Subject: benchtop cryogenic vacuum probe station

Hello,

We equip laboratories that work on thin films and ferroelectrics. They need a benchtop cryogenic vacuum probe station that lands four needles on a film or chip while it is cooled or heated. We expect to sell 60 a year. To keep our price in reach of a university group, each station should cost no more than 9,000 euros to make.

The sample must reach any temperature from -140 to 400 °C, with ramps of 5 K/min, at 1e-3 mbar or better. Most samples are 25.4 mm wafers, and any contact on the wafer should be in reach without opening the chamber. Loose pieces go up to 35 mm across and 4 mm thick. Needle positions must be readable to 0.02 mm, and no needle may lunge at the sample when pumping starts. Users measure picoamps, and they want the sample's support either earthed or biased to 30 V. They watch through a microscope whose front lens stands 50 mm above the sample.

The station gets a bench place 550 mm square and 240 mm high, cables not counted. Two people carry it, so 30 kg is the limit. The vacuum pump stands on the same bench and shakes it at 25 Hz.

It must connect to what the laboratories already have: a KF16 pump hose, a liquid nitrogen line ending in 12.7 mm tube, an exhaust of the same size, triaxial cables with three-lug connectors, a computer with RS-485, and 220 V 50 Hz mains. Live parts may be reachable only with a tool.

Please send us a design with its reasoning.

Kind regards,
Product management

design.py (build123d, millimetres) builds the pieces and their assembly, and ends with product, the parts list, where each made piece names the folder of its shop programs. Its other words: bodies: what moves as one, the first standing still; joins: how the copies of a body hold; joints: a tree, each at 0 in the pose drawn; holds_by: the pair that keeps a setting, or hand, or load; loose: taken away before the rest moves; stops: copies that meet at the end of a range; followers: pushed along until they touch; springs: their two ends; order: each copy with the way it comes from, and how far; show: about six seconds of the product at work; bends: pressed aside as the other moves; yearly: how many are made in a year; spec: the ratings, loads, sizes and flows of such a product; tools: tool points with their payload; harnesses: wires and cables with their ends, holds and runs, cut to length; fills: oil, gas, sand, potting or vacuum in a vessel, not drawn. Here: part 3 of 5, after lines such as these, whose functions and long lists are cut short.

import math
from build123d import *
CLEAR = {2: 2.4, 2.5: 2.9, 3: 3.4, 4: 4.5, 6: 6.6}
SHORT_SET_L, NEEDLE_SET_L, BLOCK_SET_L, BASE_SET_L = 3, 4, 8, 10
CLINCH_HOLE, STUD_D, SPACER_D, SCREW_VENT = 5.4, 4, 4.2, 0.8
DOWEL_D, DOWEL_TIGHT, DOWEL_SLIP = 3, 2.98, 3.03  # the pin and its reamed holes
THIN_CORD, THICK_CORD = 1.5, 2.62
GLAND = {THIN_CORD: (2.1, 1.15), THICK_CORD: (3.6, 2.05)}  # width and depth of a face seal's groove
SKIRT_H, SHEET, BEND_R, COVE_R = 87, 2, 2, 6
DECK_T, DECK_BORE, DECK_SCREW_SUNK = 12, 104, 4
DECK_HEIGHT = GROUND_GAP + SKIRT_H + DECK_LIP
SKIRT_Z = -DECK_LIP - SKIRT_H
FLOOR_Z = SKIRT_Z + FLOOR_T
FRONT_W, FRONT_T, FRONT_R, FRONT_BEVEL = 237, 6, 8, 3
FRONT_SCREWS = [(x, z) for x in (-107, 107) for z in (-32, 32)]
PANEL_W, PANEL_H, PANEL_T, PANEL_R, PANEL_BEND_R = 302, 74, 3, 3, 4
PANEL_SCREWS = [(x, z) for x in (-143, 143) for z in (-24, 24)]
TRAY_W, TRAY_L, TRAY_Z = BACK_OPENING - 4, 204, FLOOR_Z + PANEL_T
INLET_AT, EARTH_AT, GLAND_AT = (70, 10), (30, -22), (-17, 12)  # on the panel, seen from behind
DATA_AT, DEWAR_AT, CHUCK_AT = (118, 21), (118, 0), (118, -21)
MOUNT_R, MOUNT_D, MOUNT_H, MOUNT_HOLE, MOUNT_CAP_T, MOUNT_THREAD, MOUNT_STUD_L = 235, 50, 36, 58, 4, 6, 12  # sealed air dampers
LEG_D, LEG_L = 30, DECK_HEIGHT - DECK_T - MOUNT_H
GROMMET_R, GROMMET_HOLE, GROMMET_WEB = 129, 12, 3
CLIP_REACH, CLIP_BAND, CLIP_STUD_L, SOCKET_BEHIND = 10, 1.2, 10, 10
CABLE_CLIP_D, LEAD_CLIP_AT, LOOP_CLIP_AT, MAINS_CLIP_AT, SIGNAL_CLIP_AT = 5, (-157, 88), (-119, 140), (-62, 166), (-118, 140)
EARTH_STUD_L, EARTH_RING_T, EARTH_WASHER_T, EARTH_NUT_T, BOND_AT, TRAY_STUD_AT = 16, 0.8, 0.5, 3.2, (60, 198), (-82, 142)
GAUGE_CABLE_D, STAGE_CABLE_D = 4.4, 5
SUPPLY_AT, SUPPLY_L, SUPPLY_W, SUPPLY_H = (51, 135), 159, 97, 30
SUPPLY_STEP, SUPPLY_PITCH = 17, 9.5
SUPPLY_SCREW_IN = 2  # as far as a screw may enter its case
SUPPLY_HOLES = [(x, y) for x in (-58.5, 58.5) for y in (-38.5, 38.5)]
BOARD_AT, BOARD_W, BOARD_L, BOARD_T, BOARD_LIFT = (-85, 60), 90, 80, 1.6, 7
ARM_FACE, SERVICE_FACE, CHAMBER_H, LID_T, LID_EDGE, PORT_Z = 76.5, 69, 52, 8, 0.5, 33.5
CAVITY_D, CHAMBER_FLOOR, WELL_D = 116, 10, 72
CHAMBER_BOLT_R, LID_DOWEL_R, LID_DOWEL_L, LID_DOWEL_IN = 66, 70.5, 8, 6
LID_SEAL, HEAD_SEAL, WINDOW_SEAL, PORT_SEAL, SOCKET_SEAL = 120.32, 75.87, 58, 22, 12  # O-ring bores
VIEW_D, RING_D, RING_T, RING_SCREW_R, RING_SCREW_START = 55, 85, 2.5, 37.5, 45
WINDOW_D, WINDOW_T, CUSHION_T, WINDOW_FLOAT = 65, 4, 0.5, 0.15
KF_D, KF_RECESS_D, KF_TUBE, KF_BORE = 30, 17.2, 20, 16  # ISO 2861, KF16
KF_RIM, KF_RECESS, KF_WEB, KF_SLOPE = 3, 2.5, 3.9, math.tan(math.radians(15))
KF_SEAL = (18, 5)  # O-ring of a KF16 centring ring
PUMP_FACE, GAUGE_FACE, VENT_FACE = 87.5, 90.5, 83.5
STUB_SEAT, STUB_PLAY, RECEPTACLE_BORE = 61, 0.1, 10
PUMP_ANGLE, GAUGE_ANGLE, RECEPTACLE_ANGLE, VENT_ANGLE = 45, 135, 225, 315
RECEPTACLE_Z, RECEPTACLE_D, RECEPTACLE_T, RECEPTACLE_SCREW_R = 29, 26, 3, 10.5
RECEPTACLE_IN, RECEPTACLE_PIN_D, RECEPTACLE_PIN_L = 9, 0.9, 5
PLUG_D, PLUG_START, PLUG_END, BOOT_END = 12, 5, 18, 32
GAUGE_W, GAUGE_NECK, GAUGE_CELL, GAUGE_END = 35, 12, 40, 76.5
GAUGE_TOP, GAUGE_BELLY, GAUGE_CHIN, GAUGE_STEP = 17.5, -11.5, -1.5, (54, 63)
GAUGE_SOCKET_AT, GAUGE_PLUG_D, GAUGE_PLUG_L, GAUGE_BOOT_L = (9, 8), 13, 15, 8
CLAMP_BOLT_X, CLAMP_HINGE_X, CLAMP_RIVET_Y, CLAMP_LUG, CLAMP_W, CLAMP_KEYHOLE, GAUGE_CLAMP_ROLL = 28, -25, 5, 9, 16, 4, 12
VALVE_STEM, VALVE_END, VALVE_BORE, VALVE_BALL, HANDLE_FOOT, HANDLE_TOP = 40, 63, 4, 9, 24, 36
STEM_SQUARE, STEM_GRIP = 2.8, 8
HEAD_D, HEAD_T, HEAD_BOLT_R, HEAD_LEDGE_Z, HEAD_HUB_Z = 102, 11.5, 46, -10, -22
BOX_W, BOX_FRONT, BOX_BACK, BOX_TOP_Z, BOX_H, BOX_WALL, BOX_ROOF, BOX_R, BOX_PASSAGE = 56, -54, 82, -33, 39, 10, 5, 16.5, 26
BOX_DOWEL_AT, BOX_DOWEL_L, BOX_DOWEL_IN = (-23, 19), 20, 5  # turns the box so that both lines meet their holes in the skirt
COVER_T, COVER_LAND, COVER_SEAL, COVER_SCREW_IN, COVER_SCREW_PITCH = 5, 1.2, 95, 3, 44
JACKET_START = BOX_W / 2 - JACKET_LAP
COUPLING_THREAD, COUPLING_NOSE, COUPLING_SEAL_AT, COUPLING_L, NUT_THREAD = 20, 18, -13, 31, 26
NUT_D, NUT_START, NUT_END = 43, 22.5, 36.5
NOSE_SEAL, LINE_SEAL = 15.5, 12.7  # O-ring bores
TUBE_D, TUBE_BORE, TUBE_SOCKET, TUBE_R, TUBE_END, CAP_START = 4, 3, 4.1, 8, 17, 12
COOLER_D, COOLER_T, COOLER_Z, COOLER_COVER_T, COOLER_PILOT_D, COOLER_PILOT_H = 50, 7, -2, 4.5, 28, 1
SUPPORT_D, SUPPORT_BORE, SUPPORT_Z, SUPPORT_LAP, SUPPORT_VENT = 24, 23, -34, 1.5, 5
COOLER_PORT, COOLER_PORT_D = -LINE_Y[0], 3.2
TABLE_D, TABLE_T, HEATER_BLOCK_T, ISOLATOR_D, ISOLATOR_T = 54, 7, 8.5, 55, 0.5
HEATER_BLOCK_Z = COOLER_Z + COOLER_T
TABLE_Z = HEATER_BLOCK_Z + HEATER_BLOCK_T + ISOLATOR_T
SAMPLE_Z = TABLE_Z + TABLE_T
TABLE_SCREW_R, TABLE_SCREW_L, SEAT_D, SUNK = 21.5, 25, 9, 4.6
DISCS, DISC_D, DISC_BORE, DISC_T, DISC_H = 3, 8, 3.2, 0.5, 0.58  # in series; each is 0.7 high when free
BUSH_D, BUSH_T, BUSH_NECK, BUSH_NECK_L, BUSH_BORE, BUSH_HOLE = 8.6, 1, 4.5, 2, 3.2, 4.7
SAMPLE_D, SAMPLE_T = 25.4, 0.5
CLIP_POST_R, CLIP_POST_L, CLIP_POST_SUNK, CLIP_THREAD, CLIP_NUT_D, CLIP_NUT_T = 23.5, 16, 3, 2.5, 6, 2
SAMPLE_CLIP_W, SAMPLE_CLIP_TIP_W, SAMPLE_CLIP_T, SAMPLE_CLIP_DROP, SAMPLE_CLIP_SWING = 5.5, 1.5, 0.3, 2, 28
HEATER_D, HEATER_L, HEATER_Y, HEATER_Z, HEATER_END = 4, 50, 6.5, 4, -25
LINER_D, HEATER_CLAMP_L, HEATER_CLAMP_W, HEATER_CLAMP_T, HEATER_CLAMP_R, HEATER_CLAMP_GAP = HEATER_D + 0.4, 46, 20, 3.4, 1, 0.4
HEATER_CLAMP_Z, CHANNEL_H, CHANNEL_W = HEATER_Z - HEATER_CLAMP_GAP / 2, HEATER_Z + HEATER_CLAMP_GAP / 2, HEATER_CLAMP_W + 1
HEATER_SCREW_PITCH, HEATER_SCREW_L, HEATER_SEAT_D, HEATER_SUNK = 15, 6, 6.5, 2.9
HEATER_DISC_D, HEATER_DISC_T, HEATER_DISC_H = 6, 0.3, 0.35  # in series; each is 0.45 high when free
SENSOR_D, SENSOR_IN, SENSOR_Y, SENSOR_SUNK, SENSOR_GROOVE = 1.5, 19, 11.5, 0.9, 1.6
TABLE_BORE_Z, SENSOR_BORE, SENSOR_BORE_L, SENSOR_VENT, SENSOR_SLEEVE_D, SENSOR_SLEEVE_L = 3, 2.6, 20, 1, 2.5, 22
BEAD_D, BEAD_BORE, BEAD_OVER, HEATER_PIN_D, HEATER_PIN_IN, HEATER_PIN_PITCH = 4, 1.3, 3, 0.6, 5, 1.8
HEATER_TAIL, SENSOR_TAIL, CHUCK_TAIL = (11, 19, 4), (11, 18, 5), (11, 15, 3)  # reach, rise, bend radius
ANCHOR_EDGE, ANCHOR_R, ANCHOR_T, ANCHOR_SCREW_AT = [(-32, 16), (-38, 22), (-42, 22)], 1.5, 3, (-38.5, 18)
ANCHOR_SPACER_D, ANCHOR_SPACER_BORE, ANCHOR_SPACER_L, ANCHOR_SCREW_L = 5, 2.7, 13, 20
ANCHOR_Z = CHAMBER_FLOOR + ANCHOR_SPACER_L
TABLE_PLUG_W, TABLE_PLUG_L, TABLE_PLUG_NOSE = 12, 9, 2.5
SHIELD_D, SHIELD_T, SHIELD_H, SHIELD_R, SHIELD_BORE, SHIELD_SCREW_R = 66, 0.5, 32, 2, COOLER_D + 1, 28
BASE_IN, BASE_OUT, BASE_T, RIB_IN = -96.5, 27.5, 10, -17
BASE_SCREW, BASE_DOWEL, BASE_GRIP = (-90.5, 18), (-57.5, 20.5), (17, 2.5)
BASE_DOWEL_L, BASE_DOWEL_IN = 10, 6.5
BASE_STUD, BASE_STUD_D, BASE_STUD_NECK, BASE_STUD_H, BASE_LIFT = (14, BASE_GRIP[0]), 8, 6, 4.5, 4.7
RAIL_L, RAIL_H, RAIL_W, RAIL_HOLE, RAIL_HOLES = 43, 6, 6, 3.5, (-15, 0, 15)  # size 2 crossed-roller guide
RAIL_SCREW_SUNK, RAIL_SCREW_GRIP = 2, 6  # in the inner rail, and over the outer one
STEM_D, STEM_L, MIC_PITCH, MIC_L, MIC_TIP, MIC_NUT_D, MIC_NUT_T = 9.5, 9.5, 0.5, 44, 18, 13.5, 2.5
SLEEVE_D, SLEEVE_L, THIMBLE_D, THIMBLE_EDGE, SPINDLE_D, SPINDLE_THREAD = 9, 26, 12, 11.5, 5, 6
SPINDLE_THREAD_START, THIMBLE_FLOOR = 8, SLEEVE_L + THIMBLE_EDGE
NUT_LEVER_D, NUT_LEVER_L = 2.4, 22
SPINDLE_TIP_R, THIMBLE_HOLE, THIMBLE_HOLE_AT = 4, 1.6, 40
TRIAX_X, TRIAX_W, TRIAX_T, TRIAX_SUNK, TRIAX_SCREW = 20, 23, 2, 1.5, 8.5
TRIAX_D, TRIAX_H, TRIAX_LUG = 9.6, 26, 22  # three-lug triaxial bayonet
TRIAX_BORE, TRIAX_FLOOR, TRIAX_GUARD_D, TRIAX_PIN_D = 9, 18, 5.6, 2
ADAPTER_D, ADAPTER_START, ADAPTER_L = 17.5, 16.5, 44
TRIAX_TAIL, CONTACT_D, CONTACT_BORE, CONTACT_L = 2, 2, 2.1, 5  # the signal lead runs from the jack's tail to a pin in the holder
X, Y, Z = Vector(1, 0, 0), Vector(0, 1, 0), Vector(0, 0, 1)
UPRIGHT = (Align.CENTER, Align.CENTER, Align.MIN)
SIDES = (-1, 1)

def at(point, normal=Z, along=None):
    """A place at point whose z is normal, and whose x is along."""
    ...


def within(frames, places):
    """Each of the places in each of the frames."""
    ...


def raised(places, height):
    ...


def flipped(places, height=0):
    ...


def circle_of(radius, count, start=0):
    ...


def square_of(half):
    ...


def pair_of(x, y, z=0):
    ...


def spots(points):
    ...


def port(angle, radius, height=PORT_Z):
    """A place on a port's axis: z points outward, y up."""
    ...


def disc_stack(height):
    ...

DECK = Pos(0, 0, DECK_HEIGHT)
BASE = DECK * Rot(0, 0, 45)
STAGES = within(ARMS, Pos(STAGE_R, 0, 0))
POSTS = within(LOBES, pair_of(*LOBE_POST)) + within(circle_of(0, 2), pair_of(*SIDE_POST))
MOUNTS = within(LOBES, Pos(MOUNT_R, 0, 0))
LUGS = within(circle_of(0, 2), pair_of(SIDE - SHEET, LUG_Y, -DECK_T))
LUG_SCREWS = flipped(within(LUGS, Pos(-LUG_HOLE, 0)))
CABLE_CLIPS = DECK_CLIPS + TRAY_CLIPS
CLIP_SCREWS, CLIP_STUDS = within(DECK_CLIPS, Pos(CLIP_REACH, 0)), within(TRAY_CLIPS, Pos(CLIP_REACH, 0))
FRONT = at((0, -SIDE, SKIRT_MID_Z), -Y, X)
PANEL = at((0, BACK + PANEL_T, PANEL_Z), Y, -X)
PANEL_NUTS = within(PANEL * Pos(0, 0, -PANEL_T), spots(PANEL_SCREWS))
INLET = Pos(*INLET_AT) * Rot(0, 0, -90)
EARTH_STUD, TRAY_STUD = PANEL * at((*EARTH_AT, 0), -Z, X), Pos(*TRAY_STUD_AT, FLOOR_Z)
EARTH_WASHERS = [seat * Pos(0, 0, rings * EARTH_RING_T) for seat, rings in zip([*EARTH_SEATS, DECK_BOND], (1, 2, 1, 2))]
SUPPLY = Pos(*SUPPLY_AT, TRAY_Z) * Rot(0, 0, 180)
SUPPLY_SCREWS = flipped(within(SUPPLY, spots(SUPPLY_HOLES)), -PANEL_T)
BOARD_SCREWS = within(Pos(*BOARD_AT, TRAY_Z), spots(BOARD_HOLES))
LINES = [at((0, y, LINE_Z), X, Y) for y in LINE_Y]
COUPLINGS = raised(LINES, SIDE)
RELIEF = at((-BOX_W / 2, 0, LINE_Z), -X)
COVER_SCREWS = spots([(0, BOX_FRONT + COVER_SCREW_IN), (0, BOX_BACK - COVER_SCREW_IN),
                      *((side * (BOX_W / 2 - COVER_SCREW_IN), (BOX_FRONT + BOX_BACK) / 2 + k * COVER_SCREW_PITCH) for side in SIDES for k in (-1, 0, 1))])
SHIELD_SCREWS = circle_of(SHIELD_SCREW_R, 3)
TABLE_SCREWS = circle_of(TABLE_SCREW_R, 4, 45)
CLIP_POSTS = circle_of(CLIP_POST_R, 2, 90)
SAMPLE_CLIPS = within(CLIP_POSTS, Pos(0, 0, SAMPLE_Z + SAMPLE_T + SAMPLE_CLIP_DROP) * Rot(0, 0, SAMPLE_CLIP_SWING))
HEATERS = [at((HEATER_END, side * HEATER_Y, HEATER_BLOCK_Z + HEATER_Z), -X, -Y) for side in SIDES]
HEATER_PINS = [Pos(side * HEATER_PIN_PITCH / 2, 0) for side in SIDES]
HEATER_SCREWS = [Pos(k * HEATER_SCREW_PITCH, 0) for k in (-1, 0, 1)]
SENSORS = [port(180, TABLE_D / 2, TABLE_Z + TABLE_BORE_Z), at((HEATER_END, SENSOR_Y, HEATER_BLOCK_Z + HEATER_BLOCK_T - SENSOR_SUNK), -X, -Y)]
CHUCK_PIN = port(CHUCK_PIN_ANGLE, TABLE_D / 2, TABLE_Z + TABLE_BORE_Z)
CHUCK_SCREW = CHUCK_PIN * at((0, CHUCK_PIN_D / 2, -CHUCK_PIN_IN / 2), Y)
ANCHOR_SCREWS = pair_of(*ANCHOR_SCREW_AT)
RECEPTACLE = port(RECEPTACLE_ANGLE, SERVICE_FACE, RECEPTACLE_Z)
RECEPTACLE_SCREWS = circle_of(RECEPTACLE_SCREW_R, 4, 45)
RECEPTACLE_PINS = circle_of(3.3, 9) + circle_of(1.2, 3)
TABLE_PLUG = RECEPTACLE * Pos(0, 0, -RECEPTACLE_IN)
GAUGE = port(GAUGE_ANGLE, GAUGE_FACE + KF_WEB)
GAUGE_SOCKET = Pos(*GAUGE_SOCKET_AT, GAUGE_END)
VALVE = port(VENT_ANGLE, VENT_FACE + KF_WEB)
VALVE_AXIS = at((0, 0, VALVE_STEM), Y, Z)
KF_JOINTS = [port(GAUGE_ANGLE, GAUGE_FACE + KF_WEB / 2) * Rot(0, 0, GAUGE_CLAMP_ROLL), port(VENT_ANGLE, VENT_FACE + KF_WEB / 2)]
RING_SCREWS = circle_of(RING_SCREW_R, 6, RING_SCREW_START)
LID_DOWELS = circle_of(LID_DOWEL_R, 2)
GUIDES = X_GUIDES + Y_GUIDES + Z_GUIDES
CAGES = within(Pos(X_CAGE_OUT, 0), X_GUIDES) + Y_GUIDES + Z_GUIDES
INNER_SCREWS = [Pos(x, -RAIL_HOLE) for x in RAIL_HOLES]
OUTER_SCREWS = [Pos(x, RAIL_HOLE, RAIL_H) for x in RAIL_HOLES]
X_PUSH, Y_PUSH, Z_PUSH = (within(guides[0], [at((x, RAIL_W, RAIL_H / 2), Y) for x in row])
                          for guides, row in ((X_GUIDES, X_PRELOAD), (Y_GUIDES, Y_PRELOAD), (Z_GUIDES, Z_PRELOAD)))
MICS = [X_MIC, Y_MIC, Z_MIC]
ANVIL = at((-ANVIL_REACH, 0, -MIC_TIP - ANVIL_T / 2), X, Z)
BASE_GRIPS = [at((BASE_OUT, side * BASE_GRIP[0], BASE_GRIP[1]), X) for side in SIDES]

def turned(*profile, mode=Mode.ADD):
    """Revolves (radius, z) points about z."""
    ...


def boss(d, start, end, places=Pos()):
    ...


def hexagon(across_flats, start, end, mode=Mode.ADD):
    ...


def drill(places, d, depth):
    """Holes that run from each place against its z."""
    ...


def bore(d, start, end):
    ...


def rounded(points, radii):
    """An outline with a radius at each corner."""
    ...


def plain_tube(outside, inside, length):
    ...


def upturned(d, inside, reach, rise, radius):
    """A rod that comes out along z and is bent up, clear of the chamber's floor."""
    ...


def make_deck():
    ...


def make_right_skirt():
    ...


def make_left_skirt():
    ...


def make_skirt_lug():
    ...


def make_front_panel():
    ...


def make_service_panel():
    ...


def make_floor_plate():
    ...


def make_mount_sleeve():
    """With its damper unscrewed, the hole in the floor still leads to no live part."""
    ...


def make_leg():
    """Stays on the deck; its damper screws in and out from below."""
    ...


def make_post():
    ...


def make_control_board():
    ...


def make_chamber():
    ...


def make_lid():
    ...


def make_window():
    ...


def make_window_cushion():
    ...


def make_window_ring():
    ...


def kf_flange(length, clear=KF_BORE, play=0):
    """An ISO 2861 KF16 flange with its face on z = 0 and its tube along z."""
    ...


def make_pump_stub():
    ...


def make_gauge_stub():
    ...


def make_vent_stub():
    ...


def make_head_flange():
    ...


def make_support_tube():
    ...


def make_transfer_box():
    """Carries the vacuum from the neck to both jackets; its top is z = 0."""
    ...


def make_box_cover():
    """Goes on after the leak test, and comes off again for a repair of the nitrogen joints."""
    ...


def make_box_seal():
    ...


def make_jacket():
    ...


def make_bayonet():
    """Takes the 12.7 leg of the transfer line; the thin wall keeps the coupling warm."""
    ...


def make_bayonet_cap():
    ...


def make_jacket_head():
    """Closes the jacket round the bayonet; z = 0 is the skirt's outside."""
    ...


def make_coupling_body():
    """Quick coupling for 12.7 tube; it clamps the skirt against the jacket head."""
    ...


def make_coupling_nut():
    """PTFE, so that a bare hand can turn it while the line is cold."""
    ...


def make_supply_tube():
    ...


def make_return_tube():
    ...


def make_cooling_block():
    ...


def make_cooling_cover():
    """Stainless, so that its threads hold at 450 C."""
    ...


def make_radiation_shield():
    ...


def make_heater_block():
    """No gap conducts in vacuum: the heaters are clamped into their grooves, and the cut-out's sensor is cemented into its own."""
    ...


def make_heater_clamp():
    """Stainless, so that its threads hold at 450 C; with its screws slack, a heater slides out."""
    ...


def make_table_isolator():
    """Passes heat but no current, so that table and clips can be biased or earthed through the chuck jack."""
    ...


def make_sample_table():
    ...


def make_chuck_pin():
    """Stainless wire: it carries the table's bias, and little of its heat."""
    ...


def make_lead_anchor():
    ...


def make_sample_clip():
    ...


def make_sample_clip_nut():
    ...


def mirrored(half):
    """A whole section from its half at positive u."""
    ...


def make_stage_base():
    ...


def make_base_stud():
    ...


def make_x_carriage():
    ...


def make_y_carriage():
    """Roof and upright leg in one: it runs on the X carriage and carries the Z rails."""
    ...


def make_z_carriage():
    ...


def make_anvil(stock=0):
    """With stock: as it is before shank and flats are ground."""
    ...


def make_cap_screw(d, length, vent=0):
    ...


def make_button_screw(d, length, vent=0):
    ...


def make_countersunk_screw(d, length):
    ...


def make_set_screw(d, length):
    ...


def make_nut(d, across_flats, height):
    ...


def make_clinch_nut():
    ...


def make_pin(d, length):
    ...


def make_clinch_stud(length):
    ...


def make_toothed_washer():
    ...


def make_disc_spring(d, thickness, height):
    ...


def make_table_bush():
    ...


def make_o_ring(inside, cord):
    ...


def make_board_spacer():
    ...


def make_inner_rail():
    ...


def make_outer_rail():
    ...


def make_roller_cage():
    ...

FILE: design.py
def make_micrometer_thimble():
    rim, inside, spindle, thread = THIMBLE_D / 2, SLEEVE_D / 2 + 0.05, SPINDLE_D / 2, SPINDLE_THREAD / 2
    crown = SPINDLE_TIP_R - math.sqrt(SPINDLE_TIP_R ** 2 - spindle ** 2) - MIC_TIP
    with BuildPart() as thimble:
        with BuildSketch(Plane.XZ):
            with BuildLine():
                Polyline((spindle, crown), (0, crown), (0, -MIC_TIP))
                RadiusArc((0, -MIC_TIP), (spindle, crown), -SPINDLE_TIP_R)  # a spherical tip turns on a point of the anvil
            make_face()
        revolve(axis=Axis.Z)
        turned((0, crown), (spindle, crown), (spindle, SPINDLE_THREAD_START), (thread, SPINDLE_THREAD_START), (thread, THIMBLE_FLOOR), (inside, THIMBLE_FLOOR),
               (inside, THIMBLE_EDGE), (rim - 1, THIMBLE_EDGE), (rim - 0.5, 18), (rim - 0.2, 18), (rim - 0.2, 29), (rim - 0.5, 29), (rim - 0.5, 29.6), (rim, 29.6),
               (rim, MIC_L), (0, MIC_L))
        fillet(thimble.edges().sort_by(Axis.Z)[-1], 2)
        with Locations(*raised(circle_of(rim, 50), THIMBLE_EDGE)):
            Box(2.2, 0.15, 2.5, align=UPRIGHT, mode=Mode.SUBTRACT)  # 0.01 ticks
        drill([port(angle, rim, THIMBLE_HOLE_AT) for angle in (60, 180, 300)], THIMBLE_HOLE, THIMBLE_HOLE)  # for the zeroing spanner
    return thimble.part


def make_micrometer_nut():
    with BuildPart() as nut:
        boss(MIC_NUT_D, -MIC_NUT_T, 0)
        chamfer(nut.edges().sort_by(Axis.Z)[-1], 0.4)
        bore(STEM_D, -MIC_NUT_T, 0)
    return nut.part


def make_lever_nut():
    upward = at((0, 0, -MIC_NUT_T / 2), X)
    with BuildPart() as nut:
        add(make_micrometer_nut())
        boss(NUT_LEVER_D, MIC_NUT_D / 2 - 1, NUT_LEVER_L, upward)
        chamfer(nut.edges().sort_by(Axis.X)[-1], 0.3)
    return nut.part


def triax_mouth():
    """The contacts and lugs of a three-lug triaxial jack, whose barrel ends at TRIAX_H."""
    bore(8.2, TRIAX_FLOOR, TRIAX_H)  # screen
    boss(TRIAX_GUARD_D, TRIAX_FLOOR, TRIAX_H - 2)  # guard
    bore(TRIAX_GUARD_D - 1, TRIAX_FLOOR, TRIAX_H)
    boss(TRIAX_PIN_D, TRIAX_FLOOR, TRIAX_H - 3)  # signal
    boss(1.9, 4.3, 5.7, within(circle_of(0, 3), at((0, 0, TRIAX_LUG), X)))


def make_triax_feedthrough():
    with BuildPart() as jack:
        with BuildSketch():
            RectangleRounded(TRIAX_W, TRIAX_W, 3.5)
        extrude(amount=TRIAX_T)
        turned((0, -TRIAX_TAIL), (3.5, -TRIAX_TAIL), (3.5, TRIAX_T), (9, TRIAX_T), (9, 4), (7, 6), (TRIAX_D / 2, 6), (TRIAX_D / 2, TRIAX_H), (0, TRIAX_H))
        triax_mouth()
        drill(raised(square_of(TRIAX_SCREW), TRIAX_T), CLEAR[2], TRIAX_T)
    return jack.part


def make_chuck_jack():
    """z = 0 is the panel's inside."""
    with BuildPart() as jack:
        boss(12, -6.5, 9.5)
        boss(15, -2, 0)
        boss(TRIAX_D, 0, TRIAX_H)
        triax_mouth()
        boss(1, -SOCKET_BEHIND, 0, circle_of(2.7, 2))  # solder tails of pin and guard
    return jack.part


def make_triax_adapter():
    lug = TRIAX_LUG - ADAPTER_START
    with BuildPart() as adapter:
        boss(ADAPTER_D, 0, ADAPTER_L)
        chamfer(adapter.edges().filter_by(GeomType.CIRCLE), 0.8)
        bore(TRIAX_D + 0.06, 0, TRIAX_H - ADAPTER_START)
        bore(12, lug - 1, lug + 1)
        for contact in (TRIAX_GUARD_D, TRIAX_PIN_D):  # sleeves that grip the jack's guard and pin
            boss(contact + 1, TRIAX_FLOOR + 1 - ADAPTER_START, TRIAX_H - ADAPTER_START)
            bore(contact, 0, TRIAX_H - ADAPTER_START)
        with Locations(*circle_of(5, 3, 60)):
            Box(2, 2.2, lug, align=UPRIGHT, mode=Mode.SUBTRACT)  # bayonet slots
        bore(8.3, ADAPTER_L - 7, ADAPTER_L)  # takes the meter's cable
        boss(2, ADAPTER_L - 7, ADAPTER_L - 3)
    return adapter.part


def make_centring_ring():
    with BuildPart() as ring:
        boss(17, -4, 4)
        boss(KF_SEAL[0], -KF_WEB / 2, KF_WEB / 2)
        bore(16, -4, 4)
    return ring.part


def clamp_jaw(side, rivets):
    """Half of an ISO 2861 KF16 clamp, with a slot for the hinge link and a fork for the swing bolt."""
    groove = lambda r: 4.97 + KF_SLOPE * (KF_D / 2 - r)
    half = [(-29, 1), (35, 1), (35, CLAMP_LUG), (20, CLAMP_LUG), (10, 21), (-10, 21), (-20, 11), (-29, CLAMP_LUG)]
    extrude(rounded([(x, side * y) for x, y in half], [0, 0, 2, 3, 10, 10, 4, 3]), CLAMP_W / 2, both=True)
    with Locations((CLAMP_HINGE_X, 0)):
        Box(9, 30, 3, mode=Mode.SUBTRACT)
    drill(at((CLAMP_HINGE_X + 5, 15, 0), Y), CLAMP_KEYHOLE, 30)
    with Locations((CLAMP_BOLT_X + 3, 0)):
        Box(14, 30, 5.1, mode=Mode.SUBTRACT)
    turned((0, -CLAMP_W), (11, -CLAMP_W), (11, -groove(11)), (17, -groove(17)), (17, groove(17)), (11, groove(11)), (11, CLAMP_W), (0, CLAMP_W),
           mode=Mode.SUBTRACT)
    boss(3.5, CLAMP_W / 2, CLAMP_W / 2 + 0.8, [at((x, side * CLAMP_RIVET_Y, 0), face * Z) for x in rivets for face in SIDES])


def make_kf_upper_jaw():
    with BuildPart() as jaw:
        clamp_jaw(1, [CLAMP_HINGE_X])
    return jaw.part


def make_kf_lower_jaw():
    with BuildPart() as jaw:
        clamp_jaw(-1, [CLAMP_HINGE_X, CLAMP_BOLT_X])
        with BuildSketch():
            with Locations((CLAMP_HINGE_X, 0)):
                SlotOverall(17, 7, rotation=90)  # hinge link
        extrude(amount=1.5, both=True)
    return jaw.part


def make_kf_wing_bolt():
    upward = at((CLAMP_BOLT_X, 0, 0), Y)
    with BuildPart() as bolt:
        boss(5, -CLAMP_RIVET_Y, 26, upward)
        boss(7, -2.52, 2.52, Pos(CLAMP_BOLT_X, -CLAMP_RIVET_Y))  # eye
        boss(11, CLAMP_LUG, CLAMP_LUG + 2, upward)
        boss(8.5, CLAMP_LUG, 29, upward)
        with BuildSketch():
            for side in SIDES:
                with Locations((CLAMP_BOLT_X + side * 8.5, 29)):
                    SlotOverall(15, 9, rotation=side * 35)  # open wings
                    SlotOverall(8, 3.5, rotation=side * 35, mode=Mode.SUBTRACT)
        extrude(amount=1.5, both=True)
    return bolt.part


def make_gauge_tube():
    with BuildPart() as tube:
        kf_flange(GAUGE_NECK)
        boss(KF_TUBE, GAUGE_NECK, GAUGE_CELL)
        bore(10, GAUGE_NECK, GAUGE_CELL - 2)  # the filament's cell
    return tube.part


def make_gauge_head():
    with BuildPart() as head:
        with BuildSketch(Plane.YZ):
            Polygon((GAUGE_BELLY, GAUGE_NECK), (GAUGE_TOP, GAUGE_NECK), (GAUGE_TOP, GAUGE_END), (GAUGE_CHIN, GAUGE_END),
                    (GAUGE_CHIN, GAUGE_STEP[1]), (GAUGE_BELLY, GAUGE_STEP[0]), align=None)
        extrude(amount=GAUGE_W / 2, both=True)
        fillet(head.edges(), 1.2)
        bore(KF_TUBE, GAUGE_NECK, GAUGE_CELL)
        drill(GAUGE_SOCKET, 8, 7)  # M8 socket
    return head.part


BARB_L, BOOT_PLAY = 4, 0.2
BOOT_BARB = [(3.2, 0), (3.2, 2), (4, 2), (3.2, BARB_L), (0, BARB_L)]


def make_gauge_plug():
    with BuildPart() as plug:
        boss(GAUGE_PLUG_D, 0, GAUGE_PLUG_L)
        chamfer(plug.edges().filter_by(GeomType.CIRCLE), 0.5)
        boss(8, -6, 0)  # M8 coupling
        turned((0, GAUGE_PLUG_L), *((r, GAUGE_PLUG_L + z) for r, z in BOOT_BARB))
    return plug.part


def make_gauge_boot():
    with BuildPart() as boot:
        turned(*BOOT_BARB[::-1], (5.5, 0), (5.5, 2), (3, GAUGE_BOOT_L), (0, GAUGE_BOOT_L))
        bore(GAUGE_CABLE_D + BOOT_PLAY, 0, GAUGE_BOOT_L)
    return boot.part

def make_vent_valve():
    with BuildPart() as body:
        kf_flange(6.5, VALVE_BORE)
        boss(8, 6.5, 14)
        hexagon(14, 14, 26)  # union nut
        boss(11, 26, VALVE_END)
        with Locations((0, 0, VALVE_STEM)):
            Box(14, 18, 20)
        boss(13, VALVE_STEM + 10, VALVE_END)
        boss(11, 9, HANDLE_FOOT - 0.5, VALVE_AXIS)  # packing gland
        bore(VALVE_BORE, 0, VALVE_END)
        bore(9.73, VALVE_END - 7, VALVE_END)  # G1/8
        with Locations(VALVE_AXIS):
            Sphere(VALVE_BALL / 2 + 0.02, rotation=(0, 0, 90), mode=Mode.SUBTRACT)
        drill(raised(VALVE_AXIS, HANDLE_FOOT), 4.04, HANDLE_FOOT)
    return body.part


def make_valve_ball():
    with BuildPart() as ball:
        Sphere(VALVE_BALL / 2, rotation=(0, 0, 90))
        boss(4, 0, HANDLE_FOOT)
        with Locations((0, 0, HANDLE_FOOT)):
            Box(STEM_SQUARE, STEM_SQUARE, STEM_GRIP, align=UPRIGHT)
        drill(at((VALVE_BALL, 0, 0), X), VALVE_BORE, 2 * VALVE_BALL)
    return ball.part


def make_valve_handle():
    with BuildPart() as handle:
        outline = rounded([(-18, -4), (0, -11.5), (40.5, -6.5), (40.5, 6.5), (0, 11.5), (-18, 4)], [2, 12, 4, 4, 12, 2])
        extrude(Pos(0, 0, HANDLE_FOOT) * outline, HANDLE_TOP - HANDLE_FOOT)
        with BuildSketch(Plane.XZ):
            Polygon((10, HANDLE_FOOT), (43, HANDLE_FOOT), (43, HANDLE_TOP - 5), (15, HANDLE_TOP - 5), align=None)  # finger room
        extrude(amount=12, both=True, mode=Mode.SUBTRACT)
        with Locations((0, 0, HANDLE_FOOT)):
            Box(STEM_SQUARE - 0.06, STEM_SQUARE - 0.06, STEM_GRIP, align=UPRIGHT, mode=Mode.SUBTRACT)
    return handle.part


def make_vent_filter():
    with BuildPart() as cone:
        hexagon(12, 0, 5)
        turned((0, -5.5), (4.865, -5.5), (4.865, 0), (5.2, 5), (3.6, 18), (0, 18))
        bore(VALVE_BORE, -5.5, 16)
    return cone.part


def make_receptacle():
    with BuildPart() as socket:
        boss(RECEPTACLE_D, 0, RECEPTACLE_T)
        chamfer(socket.edges().sort_by(Axis.Z)[-1], 0.4)
        boss(14, RECEPTACLE_T, PLUG_START)
        boss(RECEPTACLE_BORE - 0.2, -RECEPTACLE_IN, 0)
        boss(RECEPTACLE_PIN_D, -RECEPTACLE_IN - RECEPTACLE_PIN_L, -RECEPTACLE_IN, RECEPTACLE_PINS)  # glass-sealed pins
        bore(8, PLUG_START - 9, PLUG_START)
        bore(8.8, PLUG_START - 4, PLUG_START - 2)  # latch groove
        drill(raised(RECEPTACLE_SCREWS, RECEPTACLE_T), CLEAR[2], RECEPTACLE_T)
    return socket.part


def make_table_plug():
    """Its sprung sockets grip the receptacle's pins; the leads leave upward."""
    with BuildPart() as plug:
        with Locations((0, 0, -TABLE_PLUG_NOSE - TABLE_PLUG_L / 2)):
            Box(TABLE_PLUG_W, TABLE_PLUG_W, TABLE_PLUG_L)
        fillet(plug.edges().filter_by(Axis.Y), 1)
        boss(RECEPTACLE_BORE - 0.4, -TABLE_PLUG_NOSE, 0)
        drill(RECEPTACLE_PINS, RECEPTACLE_PIN_D - 0.02, RECEPTACLE_PIN_L + 0.5)
    return plug.part


def make_stage_plug():
    length = PLUG_END - PLUG_START
    with BuildPart() as plug:
        turned((0, -8.5), (3.97, -8.5), (3.97, -3.9), (4.35, -2.05), (3.97, -2.05), (3.97, 0), (5, 0), (PLUG_D / 2, 3), (PLUG_D / 2, length),
               *((r, length + z) for r, z in BOOT_BARB))
    return plug.part


def make_plug_boot():
    length = BOOT_END - PLUG_END
    with BuildPart() as boot:
        turned(*BOOT_BARB[::-1], (PLUG_D / 2, 0), (PLUG_D / 2, 2), (3.2, length), (0, length))
        bore(STAGE_CABLE_D + BOOT_PLAY, 0, length)
    return boot.part


def make_grommet():
    waist, inside = GROMMET_HOLE / 2, STAGE_CABLE_D / 2
    with BuildPart() as grommet:
        turned((inside, 1.2), (8, 1.2), (8.75, 0), (waist, 0), (waist, -GROMMET_WEB), (7.5, -GROMMET_WEB), (waist - 0.5, -GROMMET_WEB - 2), (inside, -GROMMET_WEB - 2))
    return grommet.part


def make_relief_valve():
    """The loose lid lifts first, at 0.8 kPa; this opens if the lid sticks or is weighed down."""
    with BuildPart() as valve:
        boss(10, -5, 0)
        hexagon(15, 0, 6)
        boss(13, 6, 20)
        bore(5, -5, 8)  # the poppet shuts it here
        bore(7, 12, 20)
    return valve.part


def make_heater():
    with BuildPart() as heater:
        boss(HEATER_D, -HEATER_L, 0)
        drill(HEATER_PINS, HEATER_PIN_D, HEATER_PIN_IN)
    return heater.part


def make_heater_liner():
    return plain_tube(LINER_D, HEATER_D, HEATER_CLAMP_L)


def make_terminal_pin():
    return upturned(HEATER_PIN_D, HEATER_PIN_IN, *HEATER_TAIL)


def make_heater_bead():
    """Covers both pins, their welds and the ends of the PTFE."""
    reach, rise, radius = HEATER_TAIL
    string, passage = (upturned(d, 0, reach, rise + BEAD_OVER, radius) for d in (BEAD_D, BEAD_BORE))
    with BuildPart() as beads:
        add(string)
        with Locations(*HEATER_PINS):
            add(passage, mode=Mode.SUBTRACT)
    return beads.part


def make_sensor():
    return upturned(SENSOR_D, SENSOR_IN, *SENSOR_TAIL)


def make_sensor_sleeve():
    return plain_tube(SENSOR_SLEEVE_D, SENSOR_GROOVE, SENSOR_SLEEVE_L)


def make_anchor_spacer():
    return plain_tube(ANCHOR_SPACER_D, ANCHOR_SPACER_BORE, ANCHOR_SPACER_L)


def make_sample():
    with BuildPart() as wafer:
        boss(SAMPLE_D, 0, SAMPLE_T)
    return wafer.part


def make_air_mount():
    """A sealed rubber air cushion, as it stands on the bench under its load."""
    rim, top = MOUNT_D / 2, MOUNT_H - MOUNT_CAP_T
    with BuildPart() as cushion:
        turned((0, 0), (rim - 2, 0), (rim, 2), (rim, top - 8), (rim - 4, top), (0, top))
    return cushion.part


def make_mount_cap():
    with BuildPart() as cap:
        boss(MOUNT_D - 8, -MOUNT_CAP_T, 0)
        boss(MOUNT_THREAD, 0, MOUNT_STUD_L)
        chamfer(cap.edges().sort_by(Axis.Z)[-1], 0.6)
    return cap.part


def make_p_clip(d):
    centre = d / 2 + CLIP_BAND
    with BuildPart() as clip:
        with BuildSketch(Plane.XZ):
            Rectangle(CLIP_REACH + 5, 2 * CLIP_BAND, align=(Align.MIN, Align.MIN))
            with Locations((0, centre)):
                Circle(centre)
                Circle(d / 2, mode=Mode.SUBTRACT)
        extrude(amount=5, both=True)
        drill(Pos(CLIP_REACH, 0, 2 * CLIP_BAND), 4.4, 2 * CLIP_BAND)
    return clip.part


TERMINALS, TERMINAL_X, TERMINAL_Z, BARRIER_T = 7, (SUPPLY_L - SUPPLY_STEP) / 2, SUPPLY_H - 13, 1.5
SUPPLY_TERMINALS = [Pos(TERMINAL_X, 3 - SUPPLY_W / 2 + (k + 0.5) * SUPPLY_PITCH, TERMINAL_Z) for k in range(TERMINALS)]  # L, N, PE, -, -, +, +
STRIP_Y, STRIP_L = SUPPLY_TERMINALS[TERMINALS // 2].position.Y, TERMINALS * SUPPLY_PITCH + BARRIER_T


def make_power_supply():
    with BuildPart() as supply:
        with Locations((-SUPPLY_STEP / 2, 0)):
            Box(SUPPLY_L - SUPPLY_STEP, SUPPLY_W, SUPPLY_H, align=UPRIGHT)
        Box(SUPPLY_L, SUPPLY_W, 1.5, align=UPRIGHT)
        with Locations((TERMINAL_X - 1, STRIP_Y)):
            Box(SUPPLY_STEP - 2, STRIP_L, TERMINAL_Z, align=UPRIGHT)
            with GridLocations(0, SUPPLY_PITCH, 1, TERMINALS + 1):
                Box(SUPPLY_STEP - 2, BARRIER_T, SUPPLY_H - 5, align=UPRIGHT)
        boss(6.65, 0, 2.5, SUPPLY_TERMINALS)
        with Locations(*raised(SUPPLY_TERMINALS, 2.5)):
            Box(5.7, 1, 1.6, mode=Mode.SUBTRACT)  # screw slots
        boss(5, 0, 4, at((SUPPLY_L / 2 - SUPPLY_STEP, SUPPLY_W / 2 - 5, SUPPLY_H / 2), X))  # voltage trimmer
        with Locations((-SUPPLY_STEP / 2, 0, SUPPLY_H)), GridLocations(8, 8, 16, 10):
            Cylinder(2.5, 2, mode=Mode.SUBTRACT)  # vents
        drill(flipped(spots(SUPPLY_HOLES)), 3, 2 * SUPPLY_SCREW_IN)  # threads, and the air gap behind them
    return supply.part


def make_terminal_cover():
    with BuildPart() as cover:
        with Locations((SUPPLY_L / 2, STRIP_Y, SUPPLY_H - 0.5)):
            for reach, depth in ((SUPPLY_STEP - 0.3, 1.2), (1.2, 7)):
                Box(reach, STRIP_L, depth, align=(Align.MAX, Align.CENTER, Align.MAX))
    return cover.part


INLET_BEHIND, INLET_TAB_L, ROCKER_AT, ROCKER_TILT = 24, 8, (0, 14, 2), 9
INLET_PINS = [(-7, -15.5), (7, -15.5), (0, -11.5)]
SWITCH_TABS = [(-4, 17.5), (4, 17.5)]


def make_mains_inlet():
    with BuildPart() as inlet:
        with BuildSketch():
            RectangleRounded(31, 51.5, 2)
        extrude(amount=3)
        with BuildSketch():
            RectangleRounded(27.1, 47.1, 2.3)
        extrude(amount=-INLET_BEHIND)
        with BuildSketch(Plane.XY.offset(3)):
            with Locations((0, -13.5)):
                Polygon(*mirrored([(12.3, -8.3), (12.3, 3.3), (7.3, 8.3)]), align=None)  # IEC 60320 C14
        extrude(amount=-16.5, mode=Mode.SUBTRACT)
        with Locations(*raised(spots(INLET_PINS), -14)):
            Box(2, 4, 15.5, align=UPRIGHT)
        with Locations(*raised(spots(INLET_PINS[2:] + SWITCH_TABS), -INLET_BEHIND)):
            Box(0.8, 4.8, 2 * INLET_TAB_L)  # earth, and live and neutral behind fuse and switch
        with Locations((0, ROCKER_AT[1], 3)):
            Box(19.2, 13, 18, mode=Mode.SUBTRACT)
        with BuildSketch(Plane.XZ):
            for side in SIDES:
                Polygon((side * 13.25, -PANEL_T - 0.1), (side * 14.5, -PANEL_T - 0.1), (side * 13.25, -PANEL_T - 7), align=None)  # snaps
        extrude(amount=4, both=True)
        with BuildSketch(Plane.XY.offset(3)):
            Rectangle(24, 8)
            Rectangle(23, 7, mode=Mode.SUBTRACT)  # fuse drawer
        extrude(amount=-1.5, mode=Mode.SUBTRACT)
    return inlet.part


def make_mains_rocker():
    with BuildPart() as rocker:
        with BuildSketch(Plane.XZ):
            Polygon((-8.8, 3.2), (0, 1.8), (8.8, 3.2), (8.2, -3), (-8.2, -3), align=None)
        extrude(amount=6.3, both=True)
    return rocker.part


def make_panel_socket(pins):
    """A 12 mm round socket; z = 0 is the panel's inside."""
    with BuildPart() as socket:
        boss(12, -6.5, 9.5)
        boss(15, -2, 0)
        bore(9.6, 1, 9.5)
        boss(1, -SOCKET_BEHIND, 7.5, circle_of(2.7, pins))
    return socket.part


def make_cable_gland():
    with BuildPart() as gland:
        turned((0, -8), (6, -8), (6, 0), (7, 0), (7, 15), (5, 18), (0, 18))
        hexagon(15, 0, 3)
        hexagon(15, 7, 13)
        bore(GAUGE_CABLE_D, -8, 18)
    return gland.part


def copies(piece, *frames):
    """The piece at each place of the last list, in each frame of the lists before it."""
    places = [Pos()]
    for frame in frames:
        places = within(places, frame)
    return [place * piece for place in places]


def in_groove(cord):
    """From a seal face down to the middle of its O-ring."""
    return Pos(0, 0, -GLAND[cord][1] / 2)


def up(height):
    return Pos(0, 0, height)


LID_TOP_Z = CHAMBER_H + LID_T
WINDOW_Z = LID_TOP_Z - CUSHION_T - WINDOW_T
HEATER_SEAT_Z = HEATER_BLOCK_Z + HEATER_BLOCK_T - HEATER_SUNK
UNDER = at((0, 0, 0), -Z, X)

if __name__ == "__main__":
    assembly = Compound(children=[
        BASE * make_deck(),  # Deck-1
        BASE * up(SKIRT_Z) * make_right_skirt(),  # Right skirt-1
        BASE * up(SKIRT_Z) * make_left_skirt(),  # Left skirt-1
        *copies(make_skirt_lug(), BASE, LUGS),  # Skirt lug
        *copies(make_cap_screw(4, 8), BASE, LUG_SCREWS, up(SHEET)),  # Lug screw
        BASE * FRONT * make_front_panel(),  # Front panel-1
        *copies(make_countersunk_screw(4, 12), BASE * FRONT, spots(FRONT_SCREWS), up(FRONT_T)),  # Front screw
        *copies(make_clinch_nut(), BASE, within(FRONT, spots(FRONT_SCREWS)) + PANEL_NUTS, UNDER, up(SHEET)),  # Clinch nut
        BASE * PANEL * make_service_panel(),  # Service panel-1
        *copies(make_button_screw(4, 10), BASE * PANEL, spots(PANEL_SCREWS)),  # Panel screw
        *copies(make_post(), BASE, POSTS, up(FLOOR_Z)),  # Post
        *copies(make_cap_screw(4, 16), BASE, POSTS, up(-DECK_SCREW_SUNK)),  # Deck screw
        BASE * up(FLOOR_Z) * make_floor_plate(),  # Floor plate-1
        *copies(make_mount_sleeve(), BASE, MOUNTS, up(FLOOR_Z)),  # Mount sleeve
        *copies(make_countersunk_screw(4, 12), BASE, POSTS, up(SKIRT_Z), UNDER),  # Floor screw
        *copies(make_leg(), BASE, MOUNTS, up(-DECK_T - LEG_L)),  # Leg
        *copies(make_countersunk_screw(MOUNT_THREAD, 25), BASE, MOUNTS),  # Mount screw
        *copies(make_mount_cap(), BASE, MOUNTS, up(-DECK_T - LEG_L)),  # Mount cap
        *copies(make_air_mount(), BASE, MOUNTS, up(-DECK_HEIGHT)),  # Air mount
        *copies(make_p_clip(CABLE_CLIP_D), BASE, CABLE_CLIPS),  # Cable clip
        *copies(make_button_screw(4, 8), BASE, CLIP_SCREWS, up(2 * CLIP_BAND)),  # Clip screw
        *copies(make_clinch_stud(CLIP_STUD_L), BASE, CLIP_STUDS, up(-PANEL_T)),  # Clip stud
        *copies(make_nut(4, 7, EARTH_NUT_T), BASE, CLIP_STUDS, up(2 * CLIP_BAND)),  # Clip nut
        BASE * SUPPLY * make_power_supply(),  # Power supply-1
        BASE * SUPPLY * make_terminal_cover(),  # Terminal cover-1
        *copies(make_countersunk_screw(3, 5), BASE, SUPPLY_SCREWS),  # Supply screw
        BASE * Pos(*BOARD_AT, TRAY_Z + BOARD_LIFT) * make_control_board(),  # Control board-1
        *copies(make_board_spacer(), BASE, BOARD_SCREWS, up(-PANEL_T)),  # Board spacer
        *copies(make_button_screw(3, 6), BASE, BOARD_SCREWS, up(BOARD_LIFT + BOARD_T)),  # Board screw
        BASE * PANEL * INLET * make_mains_inlet(),  # Mains inlet-1
        BASE * PANEL * INLET * Pos(*ROCKER_AT) * Rot(0, -ROCKER_TILT, 0) * make_mains_rocker(),  # Mains rocker-1
        *copies(make_clinch_stud(EARTH_STUD_L), BASE, [EARTH_STUD, TRAY_STUD]),  # Earth stud
        *copies(make_toothed_washer(), BASE, EARTH_WASHERS),  # Earth washer
        *copies(make_nut(4, 7, EARTH_NUT_T), BASE, EARTH_WASHERS[:3], up(EARTH_WASHER_T)),  # Earth nut
        BASE * EARTH_WASHERS[3] * up(EARTH_WASHER_T) * make_button_screw(4, 8),  # Earth screw-1
        BASE * PANEL * Pos(*DATA_AT, -PANEL_T) * make_panel_socket(3),  # Data socket-1
        BASE * PANEL * Pos(*DEWAR_AT, -PANEL_T) * make_panel_socket(2),  # Dewar socket-1
        BASE * PANEL * Pos(*CHUCK_AT, -PANEL_T) * make_chuck_jack(),  # Chuck jack-1
        *copies(make_nut(12, 14, 2), BASE * PANEL, spots([DATA_AT, DEWAR_AT, CHUCK_AT])),  # Socket nut
        BASE * PANEL * Pos(*GLAND_AT) * make_cable_gland(),  # Cable gland-1
        BASE * PANEL * Pos(*GLAND_AT, -PANEL_T) * UNDER * make_nut(12, 15, 2.8),  # Gland nut-1

        DECK * make_chamber(),  # Chamber-1
        *copies(make_cap_screw(6, 20), DECK, circle_of(CHAMBER_BOLT_R, 4), UNDER, up(DECK_T)),  # Chamber bolt
        DECK * port(PUMP_ANGLE, PUMP_FACE) * UNDER * make_pump_stub(),  # Pump stub-1
        DECK * port(GAUGE_ANGLE, GAUGE_FACE) * UNDER * make_gauge_stub(),  # Gauge stub-1
        DECK * port(VENT_ANGLE, VENT_FACE) * UNDER * make_vent_stub(),  # Vent stub-1
        DECK * up(CHAMBER_H) * in_groove(THICK_CORD) * make_o_ring(LID_SEAL, THICK_CORD),  # Lid seal-1
        *copies(make_pin(DOWEL_D, LID_DOWEL_L), DECK, LID_DOWELS, up(CHAMBER_H - LID_DOWEL_IN)),  # Lid dowel
        DECK * up(CHAMBER_H) * make_lid(),  # Lid-1
        DECK * up(WINDOW_Z) * in_groove(THIN_CORD) * make_o_ring(WINDOW_SEAL, THIN_CORD),  # Window seal-1
        DECK * up(WINDOW_Z) * make_window(),  # Window-1
        DECK * up(WINDOW_Z + WINDOW_T) * make_window_cushion(),  # Window cushion-1
        DECK * up(LID_TOP_Z) * make_window_ring(),  # Window ring-1
        *copies(make_button_screw(3, 6), DECK, RING_SCREWS, up(LID_TOP_Z + RING_T)),  # Ring screw
        *copies(make_centring_ring(), DECK, KF_JOINTS),  # Centring ring
        *copies(make_o_ring(*KF_SEAL), DECK, KF_JOINTS),  # Centring seal
        *copies(make_kf_lower_jaw(), DECK, KF_JOINTS),  # KF lower jaw
        *copies(make_kf_upper_jaw(), DECK, KF_JOINTS),  # KF upper jaw
        *copies(make_kf_wing_bolt(), DECK, KF_JOINTS),  # KF wing bolt
        DECK * GAUGE * make_gauge_tube(),  # Gauge tube-1
        DECK * GAUGE * make_gauge_head(),  # Gauge head-1
        DECK * GAUGE * GAUGE_SOCKET * make_gauge_plug(),  # Gauge plug-1
        DECK * GAUGE * GAUGE_SOCKET * up(GAUGE_PLUG_L) * make_gauge_boot(),  # Gauge boot-1
        DECK * VALVE * make_vent_valve(),  # Vent valve-1
        DECK * VALVE * VALVE_AXIS * make_valve_ball(),  # Valve ball-1
        DECK * VALVE * VALVE_AXIS * make_valve_handle(),  # Valve handle-1
        DECK * VALVE * up(VALVE_END) * make_vent_filter(),  # Vent filter-1
        DECK * RECEPTACLE * make_receptacle(),  # Receptacle-1
        DECK * RECEPTACLE * in_groove(THIN_CORD) * make_o_ring(SOCKET_SEAL, THIN_CORD),  # Receptacle seal-1
        *copies(make_cap_screw(2, 6), DECK * RECEPTACLE, RECEPTACLE_SCREWS, up(RECEPTACLE_T)),  # Receptacle screw
        DECK * TABLE_PLUG * make_table_plug(),  # Table plug-1
        DECK * RECEPTACLE * up(PLUG_START) * make_stage_plug(),  # Stage plug-1
        DECK * RECEPTACLE * up(PLUG_END) * make_plug_boot(),  # Plug boot-1
        BASE * Pos(-GROMMET_R, 0) * make_grommet(),  # Grommet-1

        BASE * make_head_flange(),  # Head flange-1
        BASE * in_groove(THICK_CORD) * make_o_ring(HEAD_SEAL, THICK_CORD),  # Head seal-1
        *copies(make_cap_screw(4, 16), DECK, circle_of(HEAD_BOLT_R, 4), UNDER, up(HEAD_T)),  # Head bolt
        BASE * up(BOX_TOP_Z) * make_transfer_box(),  # Transfer box-1
        BASE * up(BOX_TOP_Z - BOX_H) * make_box_cover(),  # Box cover-1
        BASE * up(BOX_TOP_Z - BOX_H + GLAND[THIN_CORD][1] / 2) * make_box_seal(),  # Box seal-1
        *copies(make_cap_screw(3, 10), BASE * up(BOX_TOP_Z - BOX_H), COVER_SCREWS, UNDER, up(COVER_T)),  # Cover screw
        BASE * Pos(*BOX_DOWEL_AT, BOX_TOP_Z - BOX_DOWEL_IN) * make_pin(DOWEL_D, BOX_DOWEL_L),  # Box dowel-1
        BASE * RELIEF * make_relief_valve(),  # Relief valve-1
        *copies(make_jacket(), BASE, LINES, up(JACKET_START)),  # Jacket
        *copies(make_bayonet(), BASE, LINES, up(JACKET_START)),  # Bayonet
        *copies(make_bayonet_cap(), BASE, LINES, up(CAP_START)),  # Bayonet cap
        *copies(make_jacket_head(), BASE, COUPLINGS),  # Jacket head
        *copies(make_coupling_body(), BASE, COUPLINGS),  # Coupling body
        *copies(make_o_ring(NOSE_SEAL, THIN_CORD), BASE, COUPLINGS, up(COUPLING_SEAL_AT)),  # Nose seal
        *copies(make_o_ring(LINE_SEAL, THICK_CORD), BASE, COUPLINGS, up(COUPLING_L), UNDER, in_groove(THICK_CORD)),  # Line seal
        *copies(make_coupling_nut(), BASE, COUPLINGS, up(NUT_START)),  # Coupling nut
        BASE * Pos(0, -COOLER_PORT, COOLER_Z) * make_supply_tube(),  # Supply tube-1
        BASE * Pos(0, COOLER_PORT, COOLER_Z) * make_return_tube(),  # Return tube-1
        BASE * up(SUPPORT_Z) * make_support_tube(),  # Support tube-1
        BASE * up(COOLER_Z) * make_cooling_cover(),  # Cooling cover-1
        BASE * up(COOLER_Z) * make_cooling_block(),  # Cooling block-1
        BASE * up(HEAD_LEDGE_Z) * make_radiation_shield(),  # Radiation shield-1
        *copies(make_button_screw(2.5, 4, SCREW_VENT), BASE, SHIELD_SCREWS, up(HEAD_LEDGE_Z + SHIELD_T)),  # Shield screw
        BASE * up(HEATER_BLOCK_Z) * make_heater_block(),  # Heater block-1
        *copies(make_heater(), BASE, HEATERS),  # Heater
        *copies(make_terminal_pin(), BASE, HEATERS, HEATER_PINS),  # Terminal pin
        *copies(make_heater_bead(), BASE, HEATERS),  # Ceramic bead
        *copies(make_heater_liner(), BASE, HEATERS, up(HEATER_END - HEATER_CLAMP_L / 2)),  # Heater liner
        BASE * up(HEATER_BLOCK_Z + HEATER_CLAMP_Z) * make_heater_clamp(),  # Heater clamp-1
        *copies(make_disc_spring(HEATER_DISC_D, HEATER_DISC_T, HEATER_DISC_H), BASE, HEATER_SCREWS, up(HEATER_SEAT_Z), disc_stack(HEATER_DISC_H)),  # Heater disc spring
        *copies(make_button_screw(3, HEATER_SCREW_L, SCREW_VENT), BASE, HEATER_SCREWS, up(HEATER_SEAT_Z + DISCS * HEATER_DISC_H)),  # Heater screw
        *copies(make_sensor(), BASE, SENSORS),  # Sensor
        BASE * SENSORS[0] * up(-SENSOR_BORE_L) * make_sensor_sleeve(),  # Sensor sleeve-1
        BASE * CHUCK_PIN * make_chuck_pin(),  # Chuck pin-1
        BASE * CHUCK_SCREW * up(SHORT_SET_L) * make_set_screw(2, SHORT_SET_L),  # Chuck screw-1
        *copies(make_anchor_spacer(), BASE, ANCHOR_SCREWS, up(CHAMBER_FLOOR)),  # Anchor spacer
        BASE * up(ANCHOR_Z) * make_lead_anchor(),  # Lead anchor-1
        *copies(make_button_screw(2.5, ANCHOR_SCREW_L, SCREW_VENT), BASE, ANCHOR_SCREWS, up(ANCHOR_Z + ANCHOR_T)),  # Anchor screw
        BASE * up(TABLE_Z - ISOLATOR_T) * make_table_isolator(),  # Table isolator-1
        BASE * up(TABLE_Z) * make_sample_table(),  # Sample table-1
        *copies(make_table_bush(), BASE, TABLE_SCREWS, up(SAMPLE_Z - SUNK)),  # Table bush
        *copies(make_disc_spring(DISC_D, DISC_T, DISC_H), BASE, TABLE_SCREWS, up(SAMPLE_Z - SUNK + BUSH_T), disc_stack(DISC_H)),  # Disc spring
        *copies(make_button_screw(3, TABLE_SCREW_L, SCREW_VENT), BASE, TABLE_SCREWS, up(SAMPLE_Z - SUNK + BUSH_T + DISCS * DISC_H)),  # Table screw
        BASE * up(SAMPLE_Z) * make_sample(),  # Sample-1

        *copies(make_cap_screw(CLIP_THREAD, CLIP_POST_L, SCREW_VENT), BASE, CLIP_POSTS, up(TABLE_Z + CLIP_POST_SUNK), UNDER),  # Sample clip screw
        *copies(make_sample_clip(), BASE, SAMPLE_CLIPS),  # Sample clip
        *copies(make_sample_clip_nut(), BASE, SAMPLE_CLIPS, [up(-CLIP_NUT_T), up(SAMPLE_CLIP_T)]),  # Sample clip nut

        *copies(make_stage_base(), STAGES),  # Stage base
        *copies(make_cap_screw(3, 16), STAGES, pair_of(*BASE_SCREW, BASE_T)),  # Base screw
        *copies(make_base_stud(), STAGES, pair_of(*BASE_STUD)),  # Base stud
        *copies(make_pin(DOWEL_D, BASE_DOWEL_L), STAGES, pair_of(*BASE_DOWEL, -BASE_DOWEL_IN)),  # Base dowel
        *copies(make_set_screw(2.5, BASE_SET_L), STAGES, BASE_GRIPS),  # Base set screw
        *copies(make_x_carriage(), STAGES),  # X carriage
        *copies(make_y_carriage(), STAGES),  # Y carriage
        *copies(make_z_carriage(), STAGES),  # Z carriage
        *copies(make_inner_rail(), STAGES, GUIDES),  # Inner rail
        *copies(make_roller_cage(), STAGES, CAGES),  # Roller cage
        *copies(make_outer_rail(), STAGES, GUIDES),  # Outer rail
        *copies(make_cap_screw(2, 8), STAGES, GUIDES, INNER_SCREWS, up(RAIL_H - RAIL_SCREW_SUNK)),  # Inner rail screw
        *copies(make_cap_screw(3, 10), STAGES, GUIDES, OUTER_SCREWS, up(RAIL_SCREW_GRIP)),  # Outer rail screw
        *copies(make_set_screw(2.5, SHORT_SET_L), STAGES, X_PUSH + Y_PUSH + Z_PUSH, up(SHORT_SET_L)),  # Preload screw
        *copies(make_anvil(), STAGES, MICS, ANVIL),  # Anvil
